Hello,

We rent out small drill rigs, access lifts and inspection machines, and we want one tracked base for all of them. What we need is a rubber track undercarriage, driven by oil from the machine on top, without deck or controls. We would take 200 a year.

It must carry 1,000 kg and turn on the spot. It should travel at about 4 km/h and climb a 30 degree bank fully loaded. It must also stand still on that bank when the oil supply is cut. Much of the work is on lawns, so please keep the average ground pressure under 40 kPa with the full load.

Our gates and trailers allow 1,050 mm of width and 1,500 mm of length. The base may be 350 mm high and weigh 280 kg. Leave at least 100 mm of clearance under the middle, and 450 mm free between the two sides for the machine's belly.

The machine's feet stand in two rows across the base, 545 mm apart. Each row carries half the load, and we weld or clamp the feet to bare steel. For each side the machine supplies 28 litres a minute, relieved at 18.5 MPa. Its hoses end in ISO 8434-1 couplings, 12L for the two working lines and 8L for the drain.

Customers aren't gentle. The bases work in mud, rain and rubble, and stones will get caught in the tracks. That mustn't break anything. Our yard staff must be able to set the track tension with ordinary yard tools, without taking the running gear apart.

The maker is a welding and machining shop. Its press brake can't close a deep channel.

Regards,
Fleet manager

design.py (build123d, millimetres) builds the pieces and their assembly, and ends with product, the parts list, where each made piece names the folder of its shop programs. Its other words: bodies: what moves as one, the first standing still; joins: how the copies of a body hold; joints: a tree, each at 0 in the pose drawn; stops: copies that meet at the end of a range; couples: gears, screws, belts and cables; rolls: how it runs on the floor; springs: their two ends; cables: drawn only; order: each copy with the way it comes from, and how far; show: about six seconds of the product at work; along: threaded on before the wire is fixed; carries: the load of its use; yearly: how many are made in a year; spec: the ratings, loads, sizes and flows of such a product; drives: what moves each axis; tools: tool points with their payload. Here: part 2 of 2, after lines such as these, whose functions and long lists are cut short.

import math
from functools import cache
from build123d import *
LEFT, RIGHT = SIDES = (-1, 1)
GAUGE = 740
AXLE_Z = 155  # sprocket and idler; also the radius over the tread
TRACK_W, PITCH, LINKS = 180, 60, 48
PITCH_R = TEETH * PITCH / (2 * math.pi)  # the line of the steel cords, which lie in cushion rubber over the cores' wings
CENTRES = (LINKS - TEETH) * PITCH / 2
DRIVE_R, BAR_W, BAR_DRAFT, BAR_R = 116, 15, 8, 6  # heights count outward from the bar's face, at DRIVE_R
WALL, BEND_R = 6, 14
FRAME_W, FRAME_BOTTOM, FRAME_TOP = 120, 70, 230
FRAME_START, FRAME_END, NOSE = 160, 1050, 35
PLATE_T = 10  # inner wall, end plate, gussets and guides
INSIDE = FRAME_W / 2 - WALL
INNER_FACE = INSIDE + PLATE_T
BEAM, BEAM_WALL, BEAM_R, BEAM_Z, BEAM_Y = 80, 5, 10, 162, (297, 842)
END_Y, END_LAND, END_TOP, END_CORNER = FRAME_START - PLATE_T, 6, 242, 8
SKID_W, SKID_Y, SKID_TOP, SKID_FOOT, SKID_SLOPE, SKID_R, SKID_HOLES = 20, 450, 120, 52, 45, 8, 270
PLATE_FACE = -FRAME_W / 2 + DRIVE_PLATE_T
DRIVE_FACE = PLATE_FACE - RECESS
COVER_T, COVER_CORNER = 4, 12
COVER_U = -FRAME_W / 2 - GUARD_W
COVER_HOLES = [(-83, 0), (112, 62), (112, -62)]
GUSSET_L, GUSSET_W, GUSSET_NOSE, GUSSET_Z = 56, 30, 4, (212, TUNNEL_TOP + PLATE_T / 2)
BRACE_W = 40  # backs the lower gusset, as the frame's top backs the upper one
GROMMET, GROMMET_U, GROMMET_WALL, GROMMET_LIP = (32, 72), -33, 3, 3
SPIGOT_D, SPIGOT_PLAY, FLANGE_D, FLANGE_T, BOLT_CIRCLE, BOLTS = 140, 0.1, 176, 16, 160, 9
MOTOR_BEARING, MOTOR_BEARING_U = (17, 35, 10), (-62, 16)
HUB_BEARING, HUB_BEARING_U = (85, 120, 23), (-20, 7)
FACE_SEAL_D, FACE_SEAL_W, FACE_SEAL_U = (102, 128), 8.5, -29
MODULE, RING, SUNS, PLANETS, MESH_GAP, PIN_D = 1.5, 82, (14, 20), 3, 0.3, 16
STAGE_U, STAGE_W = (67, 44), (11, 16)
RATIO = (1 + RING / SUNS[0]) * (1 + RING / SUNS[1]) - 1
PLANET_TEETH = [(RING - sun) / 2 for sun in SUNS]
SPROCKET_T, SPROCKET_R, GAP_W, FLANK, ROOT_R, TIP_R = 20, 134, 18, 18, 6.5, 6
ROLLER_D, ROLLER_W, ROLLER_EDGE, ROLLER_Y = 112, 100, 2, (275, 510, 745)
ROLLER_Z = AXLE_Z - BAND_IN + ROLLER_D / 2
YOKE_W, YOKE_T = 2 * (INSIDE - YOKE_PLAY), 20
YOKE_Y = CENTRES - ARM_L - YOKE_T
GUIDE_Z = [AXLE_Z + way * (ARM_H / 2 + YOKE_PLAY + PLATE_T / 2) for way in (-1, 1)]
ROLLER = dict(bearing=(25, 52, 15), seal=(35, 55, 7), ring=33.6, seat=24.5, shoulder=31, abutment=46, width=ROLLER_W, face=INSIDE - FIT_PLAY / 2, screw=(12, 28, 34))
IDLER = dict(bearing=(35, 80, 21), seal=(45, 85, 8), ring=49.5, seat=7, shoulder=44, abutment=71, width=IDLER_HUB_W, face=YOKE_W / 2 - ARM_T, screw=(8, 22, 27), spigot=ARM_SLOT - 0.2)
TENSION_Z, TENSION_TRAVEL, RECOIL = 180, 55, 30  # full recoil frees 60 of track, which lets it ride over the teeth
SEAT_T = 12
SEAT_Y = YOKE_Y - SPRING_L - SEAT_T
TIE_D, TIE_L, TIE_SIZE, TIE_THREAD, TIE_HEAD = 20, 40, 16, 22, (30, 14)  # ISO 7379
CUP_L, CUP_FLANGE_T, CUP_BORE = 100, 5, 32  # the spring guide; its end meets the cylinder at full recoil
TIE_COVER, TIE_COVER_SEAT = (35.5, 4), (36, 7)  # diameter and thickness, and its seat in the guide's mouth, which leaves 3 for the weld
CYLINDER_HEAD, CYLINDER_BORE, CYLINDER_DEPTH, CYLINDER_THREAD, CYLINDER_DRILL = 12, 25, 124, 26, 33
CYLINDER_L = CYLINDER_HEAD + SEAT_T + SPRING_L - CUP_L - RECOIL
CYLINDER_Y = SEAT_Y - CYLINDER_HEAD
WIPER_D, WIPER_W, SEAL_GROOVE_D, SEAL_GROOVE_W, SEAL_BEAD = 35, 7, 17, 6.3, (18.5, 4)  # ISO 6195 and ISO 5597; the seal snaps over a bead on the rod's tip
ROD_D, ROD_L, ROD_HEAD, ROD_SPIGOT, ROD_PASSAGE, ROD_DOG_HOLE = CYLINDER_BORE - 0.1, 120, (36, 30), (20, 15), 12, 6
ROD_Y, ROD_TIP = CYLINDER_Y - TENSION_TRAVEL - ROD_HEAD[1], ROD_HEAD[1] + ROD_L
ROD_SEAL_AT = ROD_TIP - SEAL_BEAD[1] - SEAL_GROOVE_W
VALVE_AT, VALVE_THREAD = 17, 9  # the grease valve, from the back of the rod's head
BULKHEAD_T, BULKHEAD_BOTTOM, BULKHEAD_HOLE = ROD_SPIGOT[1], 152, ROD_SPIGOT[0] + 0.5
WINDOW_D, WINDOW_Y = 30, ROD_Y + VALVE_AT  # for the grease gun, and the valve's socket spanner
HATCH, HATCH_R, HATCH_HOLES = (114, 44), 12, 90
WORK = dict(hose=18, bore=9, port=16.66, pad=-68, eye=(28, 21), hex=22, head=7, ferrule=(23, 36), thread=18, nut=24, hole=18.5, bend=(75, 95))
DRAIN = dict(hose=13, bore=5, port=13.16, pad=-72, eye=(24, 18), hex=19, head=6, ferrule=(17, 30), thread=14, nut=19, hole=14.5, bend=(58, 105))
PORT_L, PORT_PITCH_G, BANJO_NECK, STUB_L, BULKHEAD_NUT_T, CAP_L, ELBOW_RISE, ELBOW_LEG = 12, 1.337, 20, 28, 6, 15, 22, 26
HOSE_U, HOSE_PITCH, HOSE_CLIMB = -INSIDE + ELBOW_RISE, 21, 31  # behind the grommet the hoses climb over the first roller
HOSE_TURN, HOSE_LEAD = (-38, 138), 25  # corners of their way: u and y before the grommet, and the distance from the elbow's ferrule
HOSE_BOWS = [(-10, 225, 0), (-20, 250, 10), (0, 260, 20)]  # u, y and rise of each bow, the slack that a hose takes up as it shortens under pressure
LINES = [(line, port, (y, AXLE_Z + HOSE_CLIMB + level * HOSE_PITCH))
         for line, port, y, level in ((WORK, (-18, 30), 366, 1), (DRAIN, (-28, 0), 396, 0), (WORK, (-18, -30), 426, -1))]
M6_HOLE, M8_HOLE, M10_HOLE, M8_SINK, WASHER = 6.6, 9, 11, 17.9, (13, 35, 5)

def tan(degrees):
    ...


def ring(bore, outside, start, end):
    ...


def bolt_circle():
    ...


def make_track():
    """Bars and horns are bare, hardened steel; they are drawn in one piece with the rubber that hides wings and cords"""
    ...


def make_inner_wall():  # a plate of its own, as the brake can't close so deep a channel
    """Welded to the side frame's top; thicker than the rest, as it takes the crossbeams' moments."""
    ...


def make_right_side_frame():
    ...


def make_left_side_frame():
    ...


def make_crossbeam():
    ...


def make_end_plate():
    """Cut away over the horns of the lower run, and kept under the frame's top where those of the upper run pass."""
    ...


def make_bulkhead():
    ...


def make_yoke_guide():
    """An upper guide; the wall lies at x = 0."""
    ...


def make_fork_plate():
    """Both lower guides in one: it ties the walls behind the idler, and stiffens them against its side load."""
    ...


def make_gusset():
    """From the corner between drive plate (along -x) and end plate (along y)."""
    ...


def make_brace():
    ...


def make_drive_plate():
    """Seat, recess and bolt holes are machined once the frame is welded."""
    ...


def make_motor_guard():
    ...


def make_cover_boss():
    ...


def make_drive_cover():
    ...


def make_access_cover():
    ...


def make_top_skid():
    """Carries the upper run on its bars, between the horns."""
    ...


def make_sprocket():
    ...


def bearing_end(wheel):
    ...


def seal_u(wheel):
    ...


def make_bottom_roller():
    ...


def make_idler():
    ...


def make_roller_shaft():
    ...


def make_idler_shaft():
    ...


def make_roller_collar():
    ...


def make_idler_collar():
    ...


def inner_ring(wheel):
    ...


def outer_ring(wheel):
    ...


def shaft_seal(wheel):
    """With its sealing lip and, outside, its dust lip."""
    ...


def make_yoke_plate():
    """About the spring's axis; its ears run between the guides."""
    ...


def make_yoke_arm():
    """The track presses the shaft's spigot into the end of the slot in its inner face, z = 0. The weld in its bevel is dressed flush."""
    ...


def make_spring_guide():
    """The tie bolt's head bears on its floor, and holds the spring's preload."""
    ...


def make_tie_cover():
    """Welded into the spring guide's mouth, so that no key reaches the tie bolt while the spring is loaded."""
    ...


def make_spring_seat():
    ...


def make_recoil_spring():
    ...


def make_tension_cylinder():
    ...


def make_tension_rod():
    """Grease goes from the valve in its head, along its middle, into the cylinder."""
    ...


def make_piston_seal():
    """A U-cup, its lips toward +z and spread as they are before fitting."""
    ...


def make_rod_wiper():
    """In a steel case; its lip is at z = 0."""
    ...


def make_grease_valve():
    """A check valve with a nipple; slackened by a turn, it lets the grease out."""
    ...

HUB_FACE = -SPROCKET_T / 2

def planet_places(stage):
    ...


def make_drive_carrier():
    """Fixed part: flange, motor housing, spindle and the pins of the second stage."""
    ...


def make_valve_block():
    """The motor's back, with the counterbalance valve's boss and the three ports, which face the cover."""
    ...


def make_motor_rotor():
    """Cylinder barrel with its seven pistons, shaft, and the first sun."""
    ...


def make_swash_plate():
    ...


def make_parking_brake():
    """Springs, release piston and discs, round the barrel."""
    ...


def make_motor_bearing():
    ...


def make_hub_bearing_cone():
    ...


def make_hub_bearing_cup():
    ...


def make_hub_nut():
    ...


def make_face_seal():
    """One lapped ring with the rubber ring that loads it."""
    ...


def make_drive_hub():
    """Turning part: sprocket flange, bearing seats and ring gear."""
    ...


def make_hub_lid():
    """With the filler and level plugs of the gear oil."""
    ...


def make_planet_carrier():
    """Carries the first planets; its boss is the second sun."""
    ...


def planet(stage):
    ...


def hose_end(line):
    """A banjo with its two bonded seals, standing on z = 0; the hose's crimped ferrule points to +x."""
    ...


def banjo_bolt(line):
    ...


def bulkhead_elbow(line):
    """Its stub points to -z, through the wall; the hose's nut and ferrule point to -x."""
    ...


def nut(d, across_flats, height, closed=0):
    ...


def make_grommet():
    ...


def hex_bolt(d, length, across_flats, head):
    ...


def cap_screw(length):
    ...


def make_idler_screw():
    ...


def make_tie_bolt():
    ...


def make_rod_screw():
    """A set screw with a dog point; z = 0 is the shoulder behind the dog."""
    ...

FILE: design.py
# ---------------------------------------------------------------- places


def point(side, u=0, y=0, z=AXLE_Z):
    return [side * (GAUGE / 2 + u), y, z]


def across(side, u=0, y=0, z=AXLE_Z, way=1):
    """The piece's z points outboard (way -1: inboard), its x toward the idler."""
    return Plane(point(side, u, y, z), x_dir=(0, 1, 0), z_dir=(side * way, 0, 0)).location


def along(side, u=0, y=0, z=TENSION_Z, way=1):
    """The piece's z points toward the idler (way -1: toward the sprocket), its y up."""
    return Plane(point(side, u, y, z), x_dir=(-way, 0, 0), z_dir=(0, way, 0)).location


def upright(side, u=0, y=0, z=AXLE_Z):
    """The piece's x points toward the idler, its y up."""
    return Plane(point(side, u, y, z), x_dir=(0, 1, 0), z_dir=(1, 0, 0)).location


def ends(wheels, u):
    """Both ends of each wheel, z away from its middle."""
    return [across(side, way * u, y, z, way) for side, y, z in wheels for way in (-1, 1)]


ROLLERS = [(side, y, ROLLER_Z) for side in SIDES for y in ROLLER_Y]
IDLERS = [(side, CENTRES, AXLE_Z) for side in SIDES]


def on_port(side, line, port, rise=0):
    """The piece's z points away from the port's face, inboard."""
    return across(side, line["pad"] - rise, port[0], AXLE_Z + port[1], way=-1)


def hydraulic(kind):
    """Side, port and place in the wall of each line of that kind."""
    return [(side, port, at) for side in SIDES for line, port, at in LINES if line is kind]


if __name__ == "__main__":
    track = make_track()
    inner_wall, beam, end_plate, bulkhead, guide, fork = make_inner_wall(), make_crossbeam(), make_end_plate(), make_bulkhead(), make_yoke_guide(), make_fork_plate()
    drive_plate, guard, boss, cover = make_drive_plate(), make_motor_guard(), make_cover_boss(), make_drive_cover()
    gusset, brace, m6 = make_gusset(), make_brace(), hex_bolt(6, 12, 10, 4)
    hatch, skid, sprocket = make_access_cover(), make_top_skid(), make_sprocket()
    roller, roller_shaft, roller_collar = make_bottom_roller(), make_roller_shaft(), make_roller_collar()
    idler, idler_shaft, idler_collar = make_idler(), make_idler_shaft(), make_idler_collar()
    roller_inner, roller_outer, roller_seal = inner_ring(ROLLER), outer_ring(ROLLER), shaft_seal(ROLLER)
    idler_inner, idler_outer, idler_seal = inner_ring(IDLER), outer_ring(IDLER), shaft_seal(IDLER)
    yoke_plate, arm, spring_guide, seat, spring, tie_bolt = make_yoke_plate(), make_yoke_arm(), make_spring_guide(), make_spring_seat(), make_recoil_spring(), make_tie_bolt()
    tie_cover = make_tie_cover()
    cylinder, rod, piston_seal, wiper, grease_valve, rod_screw = make_tension_cylinder(), make_tension_rod(), make_piston_seal(), make_rod_wiper(), make_grease_valve(), make_rod_screw()
    carrier, valve, rotor, swash, brake = make_drive_carrier(), make_valve_block(), make_motor_rotor(), make_swash_plate(), make_parking_brake()
    motor_bearing, cone, cup, hub_nut, face_seal = make_motor_bearing(), make_hub_bearing_cone(), make_hub_bearing_cup(), make_hub_nut(), make_face_seal()
    drive_hub, lid, planet_carrier, first_planet, second_planet = make_drive_hub(), make_hub_lid(), make_planet_carrier(), planet(0), planet(1)
    work_end, drain_end, work_bolt, drain_bolt = hose_end(WORK), hose_end(DRAIN), banjo_bolt(WORK), banjo_bolt(DRAIN)
    elbow, drain_elbow, grommet = bulkhead_elbow(WORK), bulkhead_elbow(DRAIN), make_grommet()
    elbow_nut, drain_nut = (nut(line["thread"], line["nut"], BULKHEAD_NUT_T) for line in (WORK, DRAIN))
    elbow_cap, drain_cap = (nut(line["thread"], line["hex"], CAP_L, closed=4) for line in (WORK, DRAIN))
    m8, m12, washer = hex_bolt(8, 12, 13, 5.3), hex_bolt(12, 30, 18, 7.5), ring(*WASHER[:2], 0, WASHER[2])
    drive_screw, sprocket_screw, idler_screw = cap_screw(25), cap_screw(35), make_idler_screw()
    circle = bolt_circle().local_locations
    hub_bearings = [Pos(0, 0, HUB_BEARING_U[0]), Pos(0, 0, HUB_BEARING_U[1] + HUB_BEARING[2]) * Rot(180, 0, 0)]
    wall_faces = [across(s, way * u, y, z, way) for s, y, z in ROLLERS for way, u in ((-1, INNER_FACE), (1, FRAME_W / 2))]
    cap_u = -INSIDE - STUB_L + CAP_L - 4

    assembly = Compound(children=[
        Pos(point(LEFT, z=0)) * make_left_side_frame(),  # Left side frame-1
        Pos(point(RIGHT, z=0)) * make_right_side_frame(),  # Right side frame-1
        *[upright(s, -INSIDE - PLATE_T / 2, z=0) * inner_wall for s in SIDES],  # Inner wall
        *[Pos(0, y, BEAM_Z) * beam for y in BEAM_Y],  # Crossbeam
        *[along(s, y=END_Y + PLATE_T / 2, z=0, way=-s) * end_plate for s in SIDES],  # End plate
        *[along(s, y=ROD_Y - BULKHEAD_T) * bulkhead for s in SIDES],  # Bulkhead
        *[Pos(point(s, w * INSIDE, z=GUIDE_Z[1])) * Rot(0, 90 - 90 * s * w, 0) * guide for s in SIDES for w in (-1, 1)],  # Yoke guide
        *[Pos(point(s, z=GUIDE_Z[0])) * fork for s in SIDES],  # Fork plate
        *[across(s, -FRAME_W / 2) * drive_plate for s in SIDES],  # Drive plate
        *[Plane(point(s, PLATE_FACE, END_Y, z), x_dir=(0, 1, 0), z_dir=(0, 0, -s)).location * gusset for s in SIDES for z in GUSSET_Z],  # Gusset
        *[Pos(point(s, y=FRAME_START + BRACE_W / 2, z=GUSSET_Z[1])) * brace for s in SIDES],  # Brace
        *[across(s, -FRAME_W / 2, way=-1) * guard for s in SIDES],  # Motor guard
        *[across(s, -FRAME_W / 2, way=-1) * Pos(*at) * boss for s in SIDES for at in COVER_HOLES],  # Cover boss
        *[across(s, COVER_U, way=-1) * cover for s in SIDES],  # Drive cover
        *[across(s, COVER_U - COVER_T, way=-1) * Pos(*at) * m8 for s in SIDES for at in COVER_HOLES],  # Cover bolt, thread lock
        *[across(s, FRAME_W / 2, WINDOW_Y, TENSION_Z) * hatch for s in SIDES],  # Access cover
        *[across(s, FRAME_W / 2 + WALL, WINDOW_Y + w * HATCH_HOLES / 2, TENSION_Z) * m6 for s in SIDES for w in (-1, 1)],  # Access bolt, thread lock
        *[Pos(point(s, y=SKID_Y, z=FRAME_TOP)) * Rot(0, 0, 90) * skid for s in SIDES],  # Top skid
        *[Pos(point(s, y=SKID_Y + w * SKID_HOLES / 2, z=FRAME_TOP + WALL)) * m6 for s in SIDES for w in (-1, 1)],  # Skid bolt, thread lock
        *[across(s) * carrier for s in SIDES],  # Drive carrier
        *[across(s) * valve for s in SIDES],  # Valve block
        *[across(s) * rotor for s in SIDES],  # Motor rotor
        *[across(s) * swash for s in SIDES],  # Swash plate
        *[across(s) * brake for s in SIDES],  # Parking brake
        *[across(s, u) * motor_bearing for s in SIDES for u in MOTOR_BEARING_U],  # Motor bearing
        *[across(s) * place * cone for s in SIDES for place in hub_bearings],  # Hub bearing cone
        *[across(s) * place * cup for s in SIDES for place in hub_bearings],  # Hub bearing cup
        *[across(s) * hub_nut for s in SIDES],  # Hub nut
        *[across(s, FACE_SEAL_U, way=-1) * face_seal for s in SIDES],  # Carrier face seal
        *[across(s, FACE_SEAL_U) * face_seal for s in SIDES],  # Hub face seal
        *[across(s) * drive_hub for s in SIDES],  # Drive hub
        *[across(s) * lid for s in SIDES],  # Hub lid
        *[across(s) * planet_carrier for s in SIDES],  # Planet carrier
        *[across(s) * place * first_planet for s in SIDES for place in planet_places(0)],  # First planet
        *[across(s) * place * second_planet for s in SIDES for place in planet_places(1)],  # Second planet
        *[across(s, -FRAME_W / 2, way=-1) * place * drive_screw for s in SIDES for place in circle],  # Drive bolt, thread lock
        *[across(s) * sprocket for s in SIDES],  # Sprocket
        *[across(s) * Pos(0, 0, SPROCKET_T / 2) * place * sprocket_screw for s in SIDES for place in circle],  # Sprocket bolt, thread lock
        *[across(s, 0, y, z) * roller for s, y, z in ROLLERS],  # Bottom roller
        *[upright(s, 0, y, z) * roller_shaft for s, y, z in ROLLERS],  # Roller shaft
        *[place * roller_inner for place in ends(ROLLERS, ROLLER["seat"])],  # Roller bearing inner
        *[place * roller_outer for place in ends(ROLLERS, ROLLER["seat"])],  # Roller bearing outer
        *[place * roller_seal for place in ends(ROLLERS, seal_u(ROLLER))],  # Roller seal
        *[place * roller_collar for place in ends(ROLLERS, bearing_end(ROLLER))],  # Roller collar
        *[place * washer for place in wall_faces],  # Roller washer
        *[place * Pos(0, 0, WASHER[2]) * m12 for place in wall_faces],  # Roller bolt, thread lock
        *[across(s, 0, y, z) * idler for s, y, z in IDLERS],  # Idler
        *[across(s, 0, y, z) * idler_shaft for s, y, z in IDLERS],  # Idler shaft
        *[place * idler_inner for place in ends(IDLERS, IDLER["seat"])],  # Idler bearing inner
        *[place * idler_outer for place in ends(IDLERS, IDLER["seat"])],  # Idler bearing outer
        *[place * idler_seal for place in ends(IDLERS, seal_u(IDLER))],  # Idler seal
        *[place * idler_collar for place in ends(IDLERS, bearing_end(IDLER))],  # Idler collar
        *[place * idler_screw for place in ends(IDLERS, YOKE_W / 2)],  # Idler bolt, thread lock
        *[place * arm for place in ends(IDLERS, IDLER["face"])],  # Yoke arm
        *[along(s, y=YOKE_Y) * yoke_plate for s in SIDES],  # Yoke plate
        *[along(s, y=YOKE_Y - CUP_L) * spring_guide for s in SIDES],  # Spring guide
        *[along(s, y=SEAT_Y + SEAT_T) * spring for s in SIDES],  # Recoil spring
        *[along(s, y=SEAT_Y) * seat for s in SIDES],  # Spring seat
        *[along(s, y=CYLINDER_Y + CYLINDER_L + TIE_L) * tie_bolt for s in SIDES],  # Tie bolt, thread lock
        *[along(s, y=YOKE_Y + YOKE_T + CUP_FLANGE_T - TIE_COVER_SEAT[1]) * tie_cover for s in SIDES],  # Tie cover
        *[along(s, y=CYLINDER_Y) * cylinder for s in SIDES],  # Tension cylinder
        *[along(s, y=CYLINDER_Y) * wiper for s in SIDES],  # Rod wiper
        *[along(s, y=ROD_Y + ROD_SEAL_AT) * piston_seal for s in SIDES],  # Piston seal
        *[along(s, y=ROD_Y) * Rot(0, 0, 90 + 90 * s) * rod for s in SIDES],  # Tension rod
        *[across(s, ROD_HEAD[0] / 2, WINDOW_Y, TENSION_Z) * grease_valve for s in SIDES],  # Grease valve
        *[Pos(point(s, 0, ROD_Y - BULKHEAD_T / 2, TENSION_Z - ROD_SPIGOT[0] / 2)) * Rot(180, 0, 0) * rod_screw for s in SIDES],  # Rod screw, thread lock
        *[along(s, GROMMET_U, END_Y + PLATE_T / 2, AXLE_Z) * grommet for s in SIDES],  # Grommet
        *[on_port(s, WORK, port) * work_end for s, port, _ in hydraulic(WORK)],  # Hose end
        *[on_port(s, WORK, port, WORK["eye"][1]) * work_bolt for s, port, _ in hydraulic(WORK)],  # Banjo bolt
        *[on_port(s, DRAIN, port) * drain_end for s, port, _ in hydraulic(DRAIN)],  # Drain hose end
        *[on_port(s, DRAIN, port, DRAIN["eye"][1]) * drain_bolt for s, port, _ in hydraulic(DRAIN)],  # Drain banjo bolt
        *[across(s, -INSIDE, *at) * elbow for s, _, at in hydraulic(WORK)],  # Bulkhead elbow
        *[across(s, -INNER_FACE, *at, way=-1) * elbow_nut for s, _, at in hydraulic(WORK)],  # Elbow nut
        *[across(s, cap_u, *at, way=-1) * elbow_cap for s, _, at in hydraulic(WORK)],  # Elbow cap
        *[across(s, -INSIDE, *at) * drain_elbow for s, _, at in hydraulic(DRAIN)],  # Drain elbow
        *[across(s, -INNER_FACE, *at, way=-1) * drain_nut for s, _, at in hydraulic(DRAIN)],  # Drain nut
        *[across(s, cap_u, *at, way=-1) * drain_cap for s, _, at in hydraulic(DRAIN)],  # Drain cap
        *[Pos(point(s)) * track for s in SIDES],  # Track
    ])


# ---------------------------------------------------------------- product

NAME = {LEFT: "left", RIGHT: "right"}
FORWARD, UP, DOWN = [0, 1, 0], [0, 0, 1], [0, 0, -1]
BLACK, DARK, ZINC = "black paint", "blackened steel", "zinc steel"
S355, C45, ALLOY = "structural steel S355", "steel C45", "alloy steel 42CrMo4"
DRIVE = "hydraulic travel drive 10 ml 21 MPa: axial piston motor, counterbalance valve, spring brake 30 N m, planetary reducer 1:34"
RATED_TORQUE, PEAK_TORQUE, GREASE_BAR = 650, 850, 340
DRIVE_PARTS = {"Drive carrier": 1, "Valve block": 1, "Motor rotor": 1, "Swash plate": 1, "Parking brake": 1, "Motor bearing": 2, "Hub bearing cone": 2, "Hub bearing cup": 2,
               "Hub nut": 1, "Carrier face seal": 1, "Hub face seal": 1, "Drive hub": 1, "Hub lid": 1, "Planet carrier": 1, "First planet": PLANETS, "Second planet": PLANETS}
DRIVE_BOLT, SPROCKET_BOLT, ROLLER_BOLT, IDLER_BOLT, TIE_BOLT, COVER_BOLT, ACCESS_BOLT, SKID_BOLT = (
    f"{what} bolt, thread lock" for what in ("Drive", "Sprocket", "Roller", "Idler", "Tie", "Cover", "Access", "Skid"))
ROD_SCREW = "Rod screw, thread lock"


def copies(piece, count, group):
    """The names in the group-th run of count copies."""
    return [f"{piece}-{group * count + k + 1}" for k in range(count)]


def on(side, piece, count=1):
    return copies(piece, count, SIDES.index(side))


def one(side, piece):
    return on(side, piece)[0]


def channel(side):
    return f"{NAME[side].capitalize()} side frame-1"


def outboard(side, way=1):
    return [side * way, 0, 0]


def made(name, material, finish, threads=()):
    return {name: {"folder": name.lower().replace(" ", "_"), "material": material, "finish": finish, **({"threads": list(threads)} if threads else {})}}


def thread(d, pitch, start, end, male=False):
    return {"male": male, "d": d, "pitch": pitch, "from": list(start), "to": list(end)}


def drive_part(name, grams, material="case-hardening steel 16MnCr5", finish="steel", **more):
    return {name: {"bought": DRIVE, "material": material, "finish": finish, "grams": grams, **more}}


def flange_threads(face, depth):
    return [thread(10, 1.5, (p.position.X, p.position.Y, face), (p.position.X, p.position.Y, face + depth)) for p in bolt_circle().local_locations]


def fitting(name, sold_as, grams, *threads):
    return {name: {"bought": sold_as, "material": "free-cutting steel 11SMnPb30", "finish": ZINC, "grams": grams, "threads": list(threads)}}


def wheel_parts(name, wheel, number, grams):
    bearing = "ball bearing {}-2RS C3, {} x {} x {}, greased for life".format(number, *wheel["bearing"])
    return {f"{name} bearing inner": {"bought": bearing, "material": "bearing steel 100Cr6", "finish": "steel", "grams": grams[0]},
            f"{name} bearing outer": {"bought": bearing, "material": "bearing steel 100Cr6", "finish": "steel", "grams": grams[1]},
            f"{name} seal": {"bought": "shaft seal DIN 3760 AS with dust lip, {} x {} x {}".format(*wheel["seal"]), "material": "rubber NBR", "finish": "black rubber", "grams": grams[2]}}


def cylinder_seal(name, sold_as, grams):
    return {name: {"bought": f"{sold_as}, polyurethane", "material": "TPU", "finish": "blue rubber", "grams": grams}}


def banjo_thread(line):
    return thread(line["port"], PORT_PITCH_G, (0, 0, -line["eye"][1]), (0, 0, -line["eye"][1] - PORT_L), True)


pieces = {
    **made("Left side frame", S355, BLACK), **made("Right side frame", S355, BLACK), **made("Inner wall", S355, BLACK), **made("Crossbeam", S355, BLACK),
    **made("End plate", S355, BLACK), **made("Bulkhead", S355, BLACK), **made("Yoke guide", S355, BLACK), **made("Fork plate", S355, BLACK),
    **made("Drive plate", S355, BLACK), **made("Gusset", S355, BLACK), **made("Brace", S355, BLACK), **made("Motor guard", S355, BLACK), **made("Cover boss", S355, BLACK),
    **made("Drive cover", S355, BLACK), **made("Access cover", S355, BLACK), **made("Top skid", "mild steel S235", BLACK), **made("Sprocket", ALLOY, BLACK),
    **made("Bottom roller", C45, BLACK), **made("Roller shaft", ALLOY, "steel"), **made("Roller collar", C45, DARK),
    **made("Idler", ALLOY, BLACK), **made("Idler shaft", ALLOY, "steel"), **made("Idler collar", C45, DARK),
    **made("Yoke arm", S355, BLACK), **made("Yoke plate", S355, BLACK), **made("Spring guide", S355, BLACK), **made("Tie cover", S355, BLACK),
    **made("Spring seat", S355, BLACK), **made("Recoil spring", "spring steel", BLACK), **made("Tension cylinder", C45, BLACK), **made("Tension rod", C45, "chrome"),
    "Track": {"bought": f"rubber track {TRACK_W} x {PITCH} x {LINKS} with forged steel cores and endless steel cords", "material": "rubber NR", "finish": "#2b2b30 rubber", "grams": 32000},
    **drive_part("Drive carrier", 5100, "ductile iron", BLACK, threads=flange_threads(DRIVE_FACE, FLANGE_T)),
    **drive_part("Valve block", 1200, "ductile iron", BLACK,
                 threads=[thread(line["port"], PORT_PITCH_G, (*port, line["pad"]), (*port, line["pad"] + PORT_L + 2)) for line, port, _ in LINES]),
    **drive_part("Drive hub", 4300, ALLOY, BLACK, threads=flange_threads(HUB_FACE, -FLANGE_T)), **drive_part("Hub lid", 700, "ductile iron", BLACK),
    **drive_part("Motor rotor", 900), **drive_part("Swash plate", 250), **drive_part("Parking brake", 350), **drive_part("Motor bearing", 40, "bearing steel 100Cr6"),
    **drive_part("Hub bearing cone", 480, "bearing steel 100Cr6"), **drive_part("Hub bearing cup", 300, "bearing steel 100Cr6"), **drive_part("Hub nut", 160),
    **drive_part("Carrier face seal", 200, "cast iron"), **drive_part("Hub face seal", 200, "cast iron"),
    **drive_part("Planet carrier", 450), **drive_part("First planet", 140), **drive_part("Second planet", 180),
    **wheel_parts("Roller", ROLLER, 6205, (45, 85, 19)), **wheel_parts("Idler", IDLER, 6307, (160, 300, 48)),
    COVER_BOLT: {"bought": "ISO4017 M8x12", "finish": ZINC}, **{name: {"bought": "ISO4017 M6x12", "finish": ZINC} for name in (ACCESS_BOLT, SKID_BOLT)},
    DRIVE_BOLT: {"bought": "ISO4762 M10x25", "finish": DARK}, SPROCKET_BOLT: {"bought": "ISO4762 M10x35", "finish": DARK},
    ROLLER_BOLT: {"bought": "ISO4017 M12x30", "finish": DARK}, IDLER_BOLT: {"bought": "ISO10642 M8x25", "finish": DARK},
    "Roller washer": {"bought": "hardened clamp washer DIN 6340, {} x {} x {}".format(*WASHER), "material": C45, "finish": DARK, "grams": 32},
    TIE_BOLT: {"bought": f"shoulder screw ISO 7379 {TIE_D} x {TIE_L}, M{TIE_SIZE}", "material": ALLOY, "finish": DARK, "grams": 200,
               "threads": [thread(TIE_SIZE, 2, (0, 0, -TIE_L), (0, 0, -TIE_L - TIE_THREAD), True)]},
    ROD_SCREW: {"bought": "set screw with dog point ISO 4028 M8 x 20", "material": ALLOY, "finish": DARK, "grams": 6, "threads": [thread(8, 1.25, (0, 0, 16), (0, 0, 0), True)]},
    **cylinder_seal("Piston seal", f"U-cup piston seal 40 MPa ISO 5597, {SEAL_GROOVE_D} x {CYLINDER_BORE} x {SEAL_GROOVE_W}", 2),
    **cylinder_seal("Rod wiper", f"steel-cased wiper ISO 6195, {CYLINDER_BORE} x {WIPER_D} x {WIPER_W}", 7),
    **fitting("Grease valve", "track adjuster grease valve with nipple, M10x1 taper", 25, thread(10, 1, (0, 0, 0), (0, 0, -VALVE_THREAD), True)),
    "Grommet": {"bought": f"oval grommet for a slot {GROMMET[0]} x {GROMMET[1]}", "material": "rubber NBR", "finish": "black rubber", "grams": 14},
    **fitting("Hose end", "crimped banjo hose end DN10 for G3/8, with two bonded seals", 120), **fitting("Drain hose end", "crimped banjo hose end DN6 for G1/4, with two bonded seals", 70),
    **fitting("Banjo bolt", "banjo bolt G3/8", 55, banjo_thread(WORK)), **fitting("Drain banjo bolt", "banjo bolt G1/4", 35, banjo_thread(DRAIN)),
    **fitting("Bulkhead elbow", "bulkhead elbow ISO 8434-1 12L with hose end DN10", 200, thread(WORK["thread"], 1.5, (0, 0, 0), (0, 0, -STUB_L), True)),
    **fitting("Drain elbow", "bulkhead elbow ISO 8434-1 8L with hose end DN6", 130, thread(DRAIN["thread"], 1.5, (0, 0, 0), (0, 0, -STUB_L), True)),
    **fitting("Elbow nut", "bulkhead nut M18x1.5", 11, thread(WORK["thread"], 1.5, (0, 0, 0), (0, 0, BULKHEAD_NUT_T))),
    **fitting("Drain nut", "bulkhead nut M14x1.5", 7, thread(DRAIN["thread"], 1.5, (0, 0, 0), (0, 0, BULKHEAD_NUT_T))),
    **fitting("Elbow cap", "blanking cap 12L", 27, thread(WORK["thread"], 1.5, (0, 0, 0), (0, 0, CAP_L - 4))),
    **fitting("Drain cap", "blanking cap 8L", 23, thread(DRAIN["thread"], 1.5, (0, 0, 0), (0, 0, CAP_L - 4))),
}

bodies, joints, joins, couples, stops, springs, drives, hoses = {"frame": [channel(LEFT)]}, [], [], [], [], [], [], []


def hinge(name, base, at, members, axis=(-1, 0, 0), **more):
    """A body on its own hinge; about -x, positive is forward."""
    bodies[name] = members
    joints.append({"name": name, "type": "hinge", "on": base, "moves": name, "at": list(at), "axis": list(axis), **more})


def slide(name, base, at, members, travel, **more):
    bodies[name] = members
    joints.append({"name": name, "type": "slide", "on": base, "moves": name, "at": at, "axis": FORWARD, "range": [-travel, 0], **more})


def wheel_set(name, rim, k):
    """Joins and assembly of the k-th roller or idler; gives what turns, what stands, and the steps."""
    wheel, shaft = f"{rim}-{k + 1}", f"{name} shaft-{k + 1}"
    inner, outer, collar, seal = (copies(f"{name} {part}", 2, k) for part in ("bearing inner", "bearing outer", "collar", "seal"))
    side = SIDES[k // (len(ROLLER_Y) if name == "Roller" else 1)]
    for end in (0, 1):  # the inner rings slide on, and are shut in between shoulder and collar
        joins.extend([[outer[end], wheel, "press"], [seal[end], wheel, "press"], [collar[end], shaft, "press"]])
    inner_way, outer_way = ({"from": outboard(side, way), "travel": 60} for way in (-1, 1))
    steps = [{"put": [wheel]}, {"put": [inner[0], outer[0]], **inner_way}, {"put": [shaft], "from": outboard(side), "travel": 120}, {"put": [inner[1], outer[1]], **outer_way},
             # The seals go in packed with grease, which fills the room under the collars' flanges
             {"put": [seal[0]], **inner_way}, {"put": [seal[1]], **outer_way}, {"put": [collar[0]], **inner_way}, {"put": [collar[1]], **outer_way}]
    return [wheel, *outer, *seal], [shaft, *inner, *collar], steps


def put(names, way, travel):
    return {"put": names if isinstance(names, list) else [names], "from": way, "travel": travel}


def rounded(corners, radius):
    """A way from corner to corner, bent to that radius: its ends, and the ends of each bend, with their headings."""
    corners = [Vector(corner) for corner in corners]
    headings = [(end - start).normalized() for start, end in zip(corners, corners[1:])]
    way = [(corners[0], headings[0])]
    for corner, before, after in zip(corners[1:], headings, headings[1:]):
        leg = radius * tan(before.get_angle(after) / 2)
        way += [(corner - before * leg, before), (corner + after * leg, after)]
    return [*way, (corners[-1], headings[-1])]


def hose(side, line, port, at, bow):
    """From its banjo, through the drive plate's slot and the grommet, and in a bow over the first roller to its elbow."""
    u, z, low, (radius, bend_y), ferrule = line["pad"] - line["eye"][1] / 2, AXLE_Z + port[1], at[1] - HOSE_CLIMB, line["bend"], line["ferrule"][1]
    end = at[0] - ELBOW_LEG - ferrule
    corners = [(u, port[0] + BANJO_NECK + ferrule, z), (u, bend_y, z), (*HOSE_TURN, low), (*bow[:2], low + bow[2]), (HOSE_U, end - HOSE_LEAD, at[1]), (HOSE_U, end, at[1])]
    way = rounded([point(side, *corner) for corner in corners], radius)
    return {"d": line["hose"], "finish": "black rubber", "through": [["frame", list(where), list(heading)] for where, heading in way]}


welding, fitting_out, closing = [], [], []
for s in SIDES:
    side, k, out, inward = NAME[s], SIDES.index(s), outboard(s), outboard(s, -1)
    backward = [0, -1, 0]

    # Side frame: MAG fillet welds, and plug welds at the tabs, in a jig
    wall, end_wall, plate, guides, bosses = one(s, "Inner wall"), one(s, "End plate"), one(s, "Drive plate"), on(s, "Yoke guide", 2), on(s, "Cover boss", len(COVER_HOLES))
    spacers, gussets = [one(s, "Bulkhead"), one(s, "Brace"), one(s, "Fork plate")], on(s, "Gusset", 2)
    joins += [[part, channel(s), "weld"] for part in (wall, end_wall, *spacers, guides[1])]
    joins += [[part, wall, "weld"] for part in (end_wall, *spacers, guides[0], *copies("Crossbeam", 2, 0))]
    joins += [[one(s, "Brace"), end_wall, "weld"], *[[g, part, "weld"] for g in gussets for part in (plate, end_wall)]]
    joins += [[plate, end_wall, "weld"], [one(s, "Motor guard"), plate, "weld"], [one(s, "Motor guard"), end_wall, "weld"], *[[b, plate, "weld"] for b in bosses]]
    welding += [{"group": f"{side} wall", "steps": [{"put": [wall]}, put(guides[0], out, 20)]}, {"group": f"{side} side", "steps": [
        {"put": [channel(s)]}, put(guides[1], inward, 120), put(spacers, inward, 120), put(f"@{side} wall", inward, 30), put(end_wall, backward, 20),
        put(plate, backward, 20), put(gussets, out, 120), put(bosses, inward, 50), put(one(s, "Motor guard"), inward, 50)]}]

    second_planets, first_planets = on(s, "Second planet", PLANETS), on(s, "First planet", PLANETS)
    hinge(f"{side} sprocket", "frame", point(s), [one(s, "Drive hub"), one(s, "Hub lid"), one(s, "Hub face seal"), *on(s, "Hub bearing cup", 2), one(s, "Sprocket"), *on(s, SPROCKET_BOLT, BOLTS)])
    hinge(f"{side} motor", "frame", point(s), on(s, "Motor rotor"))
    hinge(f"{side} planet carrier", "frame", point(s), on(s, "Planet carrier"))
    couples += [{"follows": f"{side} motor", "drive": f"{side} sprocket", "ratio": -RATIO, "between": [one(s, "Motor rotor"), one(s, "Hub lid")], "unit": True},
                {"follows": f"{side} planet carrier", "drive": f"{side} motor", "ratio": RING / SUNS[1] / RATIO, "between": [one(s, "Planet carrier"), one(s, "Motor rotor")], "unit": True}]
    for stage, planets, base, turns in ((0, first_planets, f"{side} planet carrier", 1 + RING / SUNS[1]), (1, second_planets, "frame", 1)):
        for n, (copy, place) in enumerate(zip(planets, planet_places(stage)), 1):
            name = f"{side} planet {stage + 1}{'abc'[n - 1]}"
            hinge(name, base, (across(s, STAGE_U[stage] + STAGE_W[stage] / 2) * place).position, [copy])
            couples.append({"follows": name, "drive": f"{side} sprocket", "ratio": turns * RING / PLANET_TEETH[stage], "between": [copy, one(s, "Drive hub")], "unit": True})
    # 10 ml x 34 at an efficiency of 0.85: 650 N m at 14.2 MPa, 850 at 18.5; 28 l/min give 475 degrees a second, which is 4 km/h
    drives.append({"joint": f"{side} sprocket", "by": [one(s, "Drive carrier"), one(s, "Motor rotor")], "rated": RATED_TORQUE, "peak": PEAK_TORQUE, "speed": 475, "brake": True})

    # Tensioner and idler. Grease pumped through the valve drives the cylinder off its rod, and stays shut in behind the valve
    # Rod and guides allow 15 more ahead for a stretched track; the range ends where a new one is taut
    cylinder, rod, tie, cup, arms = one(s, "Tension cylinder"), one(s, "Tension rod"), one(s, TIE_BOLT), one(s, "Spring guide"), on(s, "Yoke arm", 2)
    piston_seal, wiper, tie_cover = one(s, "Piston seal"), one(s, "Rod wiper"), one(s, "Tie cover")
    turning, standing, steps = wheel_set("Idler", "Idler", k)
    slide(f"{side} tension", "frame", point(s, 0, CYLINDER_Y, TENSION_Z), [cylinder, one(s, "Spring seat"), tie, wiper], TENSION_TRAVEL, holds_by="load")
    slide(f"{side} recoil", f"{side} tension", point(s, 0, YOKE_Y, TENSION_Z), [one(s, "Yoke plate"), *arms, cup, tie_cover, *standing, *on(s, IDLER_BOLT, 2)], RECOIL)
    hinge(f"{side} idler", f"{side} recoil", point(s, 0, CENTRES), turning)
    joins += [*[[part, one(s, "Yoke plate"), "weld"] for part in (*arms, cup)], [tie_cover, cup, "weld"], [piston_seal, rod, "snap"], [wiper, cylinder, "press"]]
    couples.append({"follows": f"{side} idler", "drive": f"{side} sprocket", "between": [one(s, "Idler"), one(s, "Sprocket")], "belt": one(s, "Track")})
    stops += [{"joint": f"{side} tension", "at": -TENSION_TRAVEL, "between": [cylinder, rod]},
              {"joint": f"{side} recoil", "at": 0, "between": [tie, cup]}, {"joint": f"{side} recoil", "at": -RECOIL, "between": [cup, cylinder]}]
    springs.append({"copy": one(s, "Recoil spring"), "from": [f"{side} tension", point(s, 0, SEAT_Y + SEAT_T, TENSION_Z)], "to": [f"{side} recoil", point(s, 0, YOKE_Y, TENSION_Z)]})
    # A press holds the spring at its fitted length while the tie bolt goes in; the cover is then welded in over its head
    fitting_out += [{"group": f"{side} idler wheel", "steps": steps},
                    {"group": f"{side} yoke", "steps": [{"put": on(s, "Yoke plate")}, put(cup, FORWARD, 130), put(arms, FORWARD, 20)]},
                    {"group": f"{side} rod", "steps": [{"put": [rod]}, put(piston_seal, FORWARD, 20)]},
                    {"group": f"{side} tensioner", "steps": [
                        {"put": [cylinder]}, put(wiper, backward, 20), put(f"@{side} rod", backward, 80), put(one(s, "Spring seat"), FORWARD, 180),
                        put(one(s, "Recoil spring"), FORWARD, 170), put(f"@{side} yoke", FORWARD, 120), put(tie, FORWARD, 200), put(tie_cover, FORWARD, 160), put(f"@{side} idler wheel", FORWARD, 160),
                        put(on(s, IDLER_BOLT, 2)[0], inward, 40), put(on(s, IDLER_BOLT, 2)[1], out, 40)]},
                    put(f"@{side} tensioner", FORWARD, 620), put(one(s, ROD_SCREW), DOWN, 110), put(one(s, "Grease valve"), out, 70)]

    # Drive, sprocket and hoses go in before the rollers. Each hose is tightened on its elbow at the bench, and led back through the grommet
    joins.append([one(s, "Grommet"), end_wall, "snap"])
    fitting_out += [put([c for part, count in DRIVE_PARTS.items() for c in on(s, part, count)], out, 170), put(on(s, DRIVE_BOLT, BOLTS), inward, 80),
                    put(one(s, "Sprocket"), out, 110), put(on(s, SPROCKET_BOLT, BOLTS), out, 50), put(one(s, "Grommet"), backward, 20),
                    *[{"put": [elbow], "path": [[s * (STUB_L + 2), 0, 0], [0, 0, -160]]} for elbow in (on(s, "Bulkhead elbow", 2)[0], one(s, "Drain elbow"), on(s, "Bulkhead elbow", 2)[1])],
                    put([*on(s, "Elbow nut", 2), one(s, "Drain nut")], inward, 30), put([*on(s, "Elbow cap", 2), one(s, "Drain cap")], inward, 20),
                    put([*on(s, "Hose end", 2), one(s, "Drain hose end")], inward, 40), put([*on(s, "Banjo bolt", 2), one(s, "Drain banjo bolt")], inward, 50)]
    hoses += [hose(s, *line, bow) for line, bow in zip(LINES, HOSE_BOWS)]

    for n, y in enumerate(ROLLER_Y):
        name = f"{side} roller {n + 1}"
        turning, _, steps = wheel_set("Roller", "Bottom roller", k * len(ROLLER_Y) + n)
        hinge(name, "frame", point(s, 0, y, ROLLER_Z), turning)
        fitting_out += [{"group": name, "steps": steps}, put(f"@{name}", DOWN, 90)]
    for end, way in enumerate((inward, out)):
        fitting_out += [put(on(s, "Roller washer", 2 * len(ROLLER_Y))[end::2], way, 20), put(on(s, ROLLER_BOLT, 2 * len(ROLLER_Y))[end::2], way, 40)]

    fitting_out += [put(one(s, "Top skid"), UP, 20), put(on(s, SKID_BOLT, 2), UP, 20), put(one(s, "Drive cover"), inward, 20), put(on(s, COVER_BOLT, len(COVER_HOLES)), inward, 20)]
    # The track is levered on with the cylinder run back, and pumped taut
    closing += [{"put": on(s, "Track"), "in_place": "wound"}, put(one(s, "Access cover"), out, 40), put(on(s, ACCESS_BOLT, 2), out, 40)]


def travel(distance):
    """The chassis moves on, and the rollers turn on the track."""
    return {"roll": distance, **{f"{NAME[s]} roller {n + 1}": round(math.degrees(distance / (ROLLER_D / 2))) for s in SIDES for n in range(len(ROLLER_Y))}}


def back(joint, depth):
    """Both idlers come back on that slide."""
    return {f"{NAME[s]} {joint}": -depth for s in SIDES}


product = {
    "name": "Rubber track undercarriage, hydraulic crawler robot base",
    "yearly": 200,
    "pieces": pieces,
    "bodies": bodies,
    "joins": joins,
    "joints": joints,
    "couples": couples,
    "stops": stops,
    "springs": springs,
    "drives": drives,
    "tools": [{"on": "Crossbeam-1", "at": [0, BEAM_Y[0], BEAM_Z + BEAM / 2], "payload_kg": 500}, {"on": "Crossbeam-2", "at": [0, BEAM_Y[1], BEAM_Z + BEAM / 2], "payload_kg": 500}],
    "carries": [{"on": copies("Crossbeam", 2, 0), "newtons": 9810}],
    "rolls": {"along": FORWARD, "wheels": [[f"{NAME[s]} sprocket", one(s, "Sprocket")] for s in SIDES]},
    # Supply: oil from the upper machine's pump, 28 l/min a side, relieved at 18.5 MPa; there is no electric part.
    # Each motor: hoses A and B (DN10) from the two elbows behind the near crossbeam, and a case drain (DN6) to the elbow between them.
    # Hoses: SAE 100R19 for 28 MPa, with a least inside bend radius of 65 (DN10) and 50 (DN6), 290, 339 and 351 long between the ferrules, +4/-0. The caps come off when the upper machine is connected.
    # Each brake: released from A or B through the counterbalance valve; it closes when the upper machine's stop unloads the pump.
    "cables": hoses,
    # Once the crossbeams are welded in, both drive seats are machined in line, and the frame is blasted and painted, with the crossbeams' tops masked for the feet
    "order": [*welding, {"put": ["@left side"]}, put(copies("Crossbeam", 2, 0), outboard(RIGHT), 30), put("@right side", outboard(RIGHT), 30), *fitting_out, *closing],
    "show": [{"move": travel(1500), "seconds": 2}, *[{"move": back("recoil", depth), "seconds": 0.4} for depth in (RECOIL, 0)],
             {"move": travel(0), "seconds": 2}, *[{"move": back("tension", depth), "seconds": 0.7} for depth in (TENSION_TRAVEL, 0)]],
    "spec": {"size": [GAUGE + TRACK_W, CENTRES + 2 * AXLE_Z, 2 * AXLE_Z], "grams": 230000, "use": "vehicle, outdoor",  # the mass is an estimate
             # Peak torque; in reverse the idler takes twice the track's pull
             "loads": [{"joint": "right sprocket", "newton_metres": PEAK_TORQUE}, {"on": "Idler-2", "newtons": round(2000 * PEAK_TORQUE / PITCH_R, -2), "way": [0, -1, 0]},
                       # A skid turn with one side's weight on its idler, and the grease at full recoil
                       {"on": "Idler-2", "newtons": 3600, "way": outboard(RIGHT), "at": point(RIGHT, 0, CENTRES, AXLE_Z - DRIVE_R)}, {"in": "Tension cylinder-2", "bar": GREASE_BAR}],
             "flows": [{"of": "grease", "bar": GREASE_BAR, "in": point(s, ROD_HEAD[0] / 2 + 25, WINDOW_Y, TENSION_Z), "out": point(s, 0, CYLINDER_Y + CYLINDER_DEPTH - 5, TENSION_Z), "bore": 1.5}
                       for s in SIDES]},
}
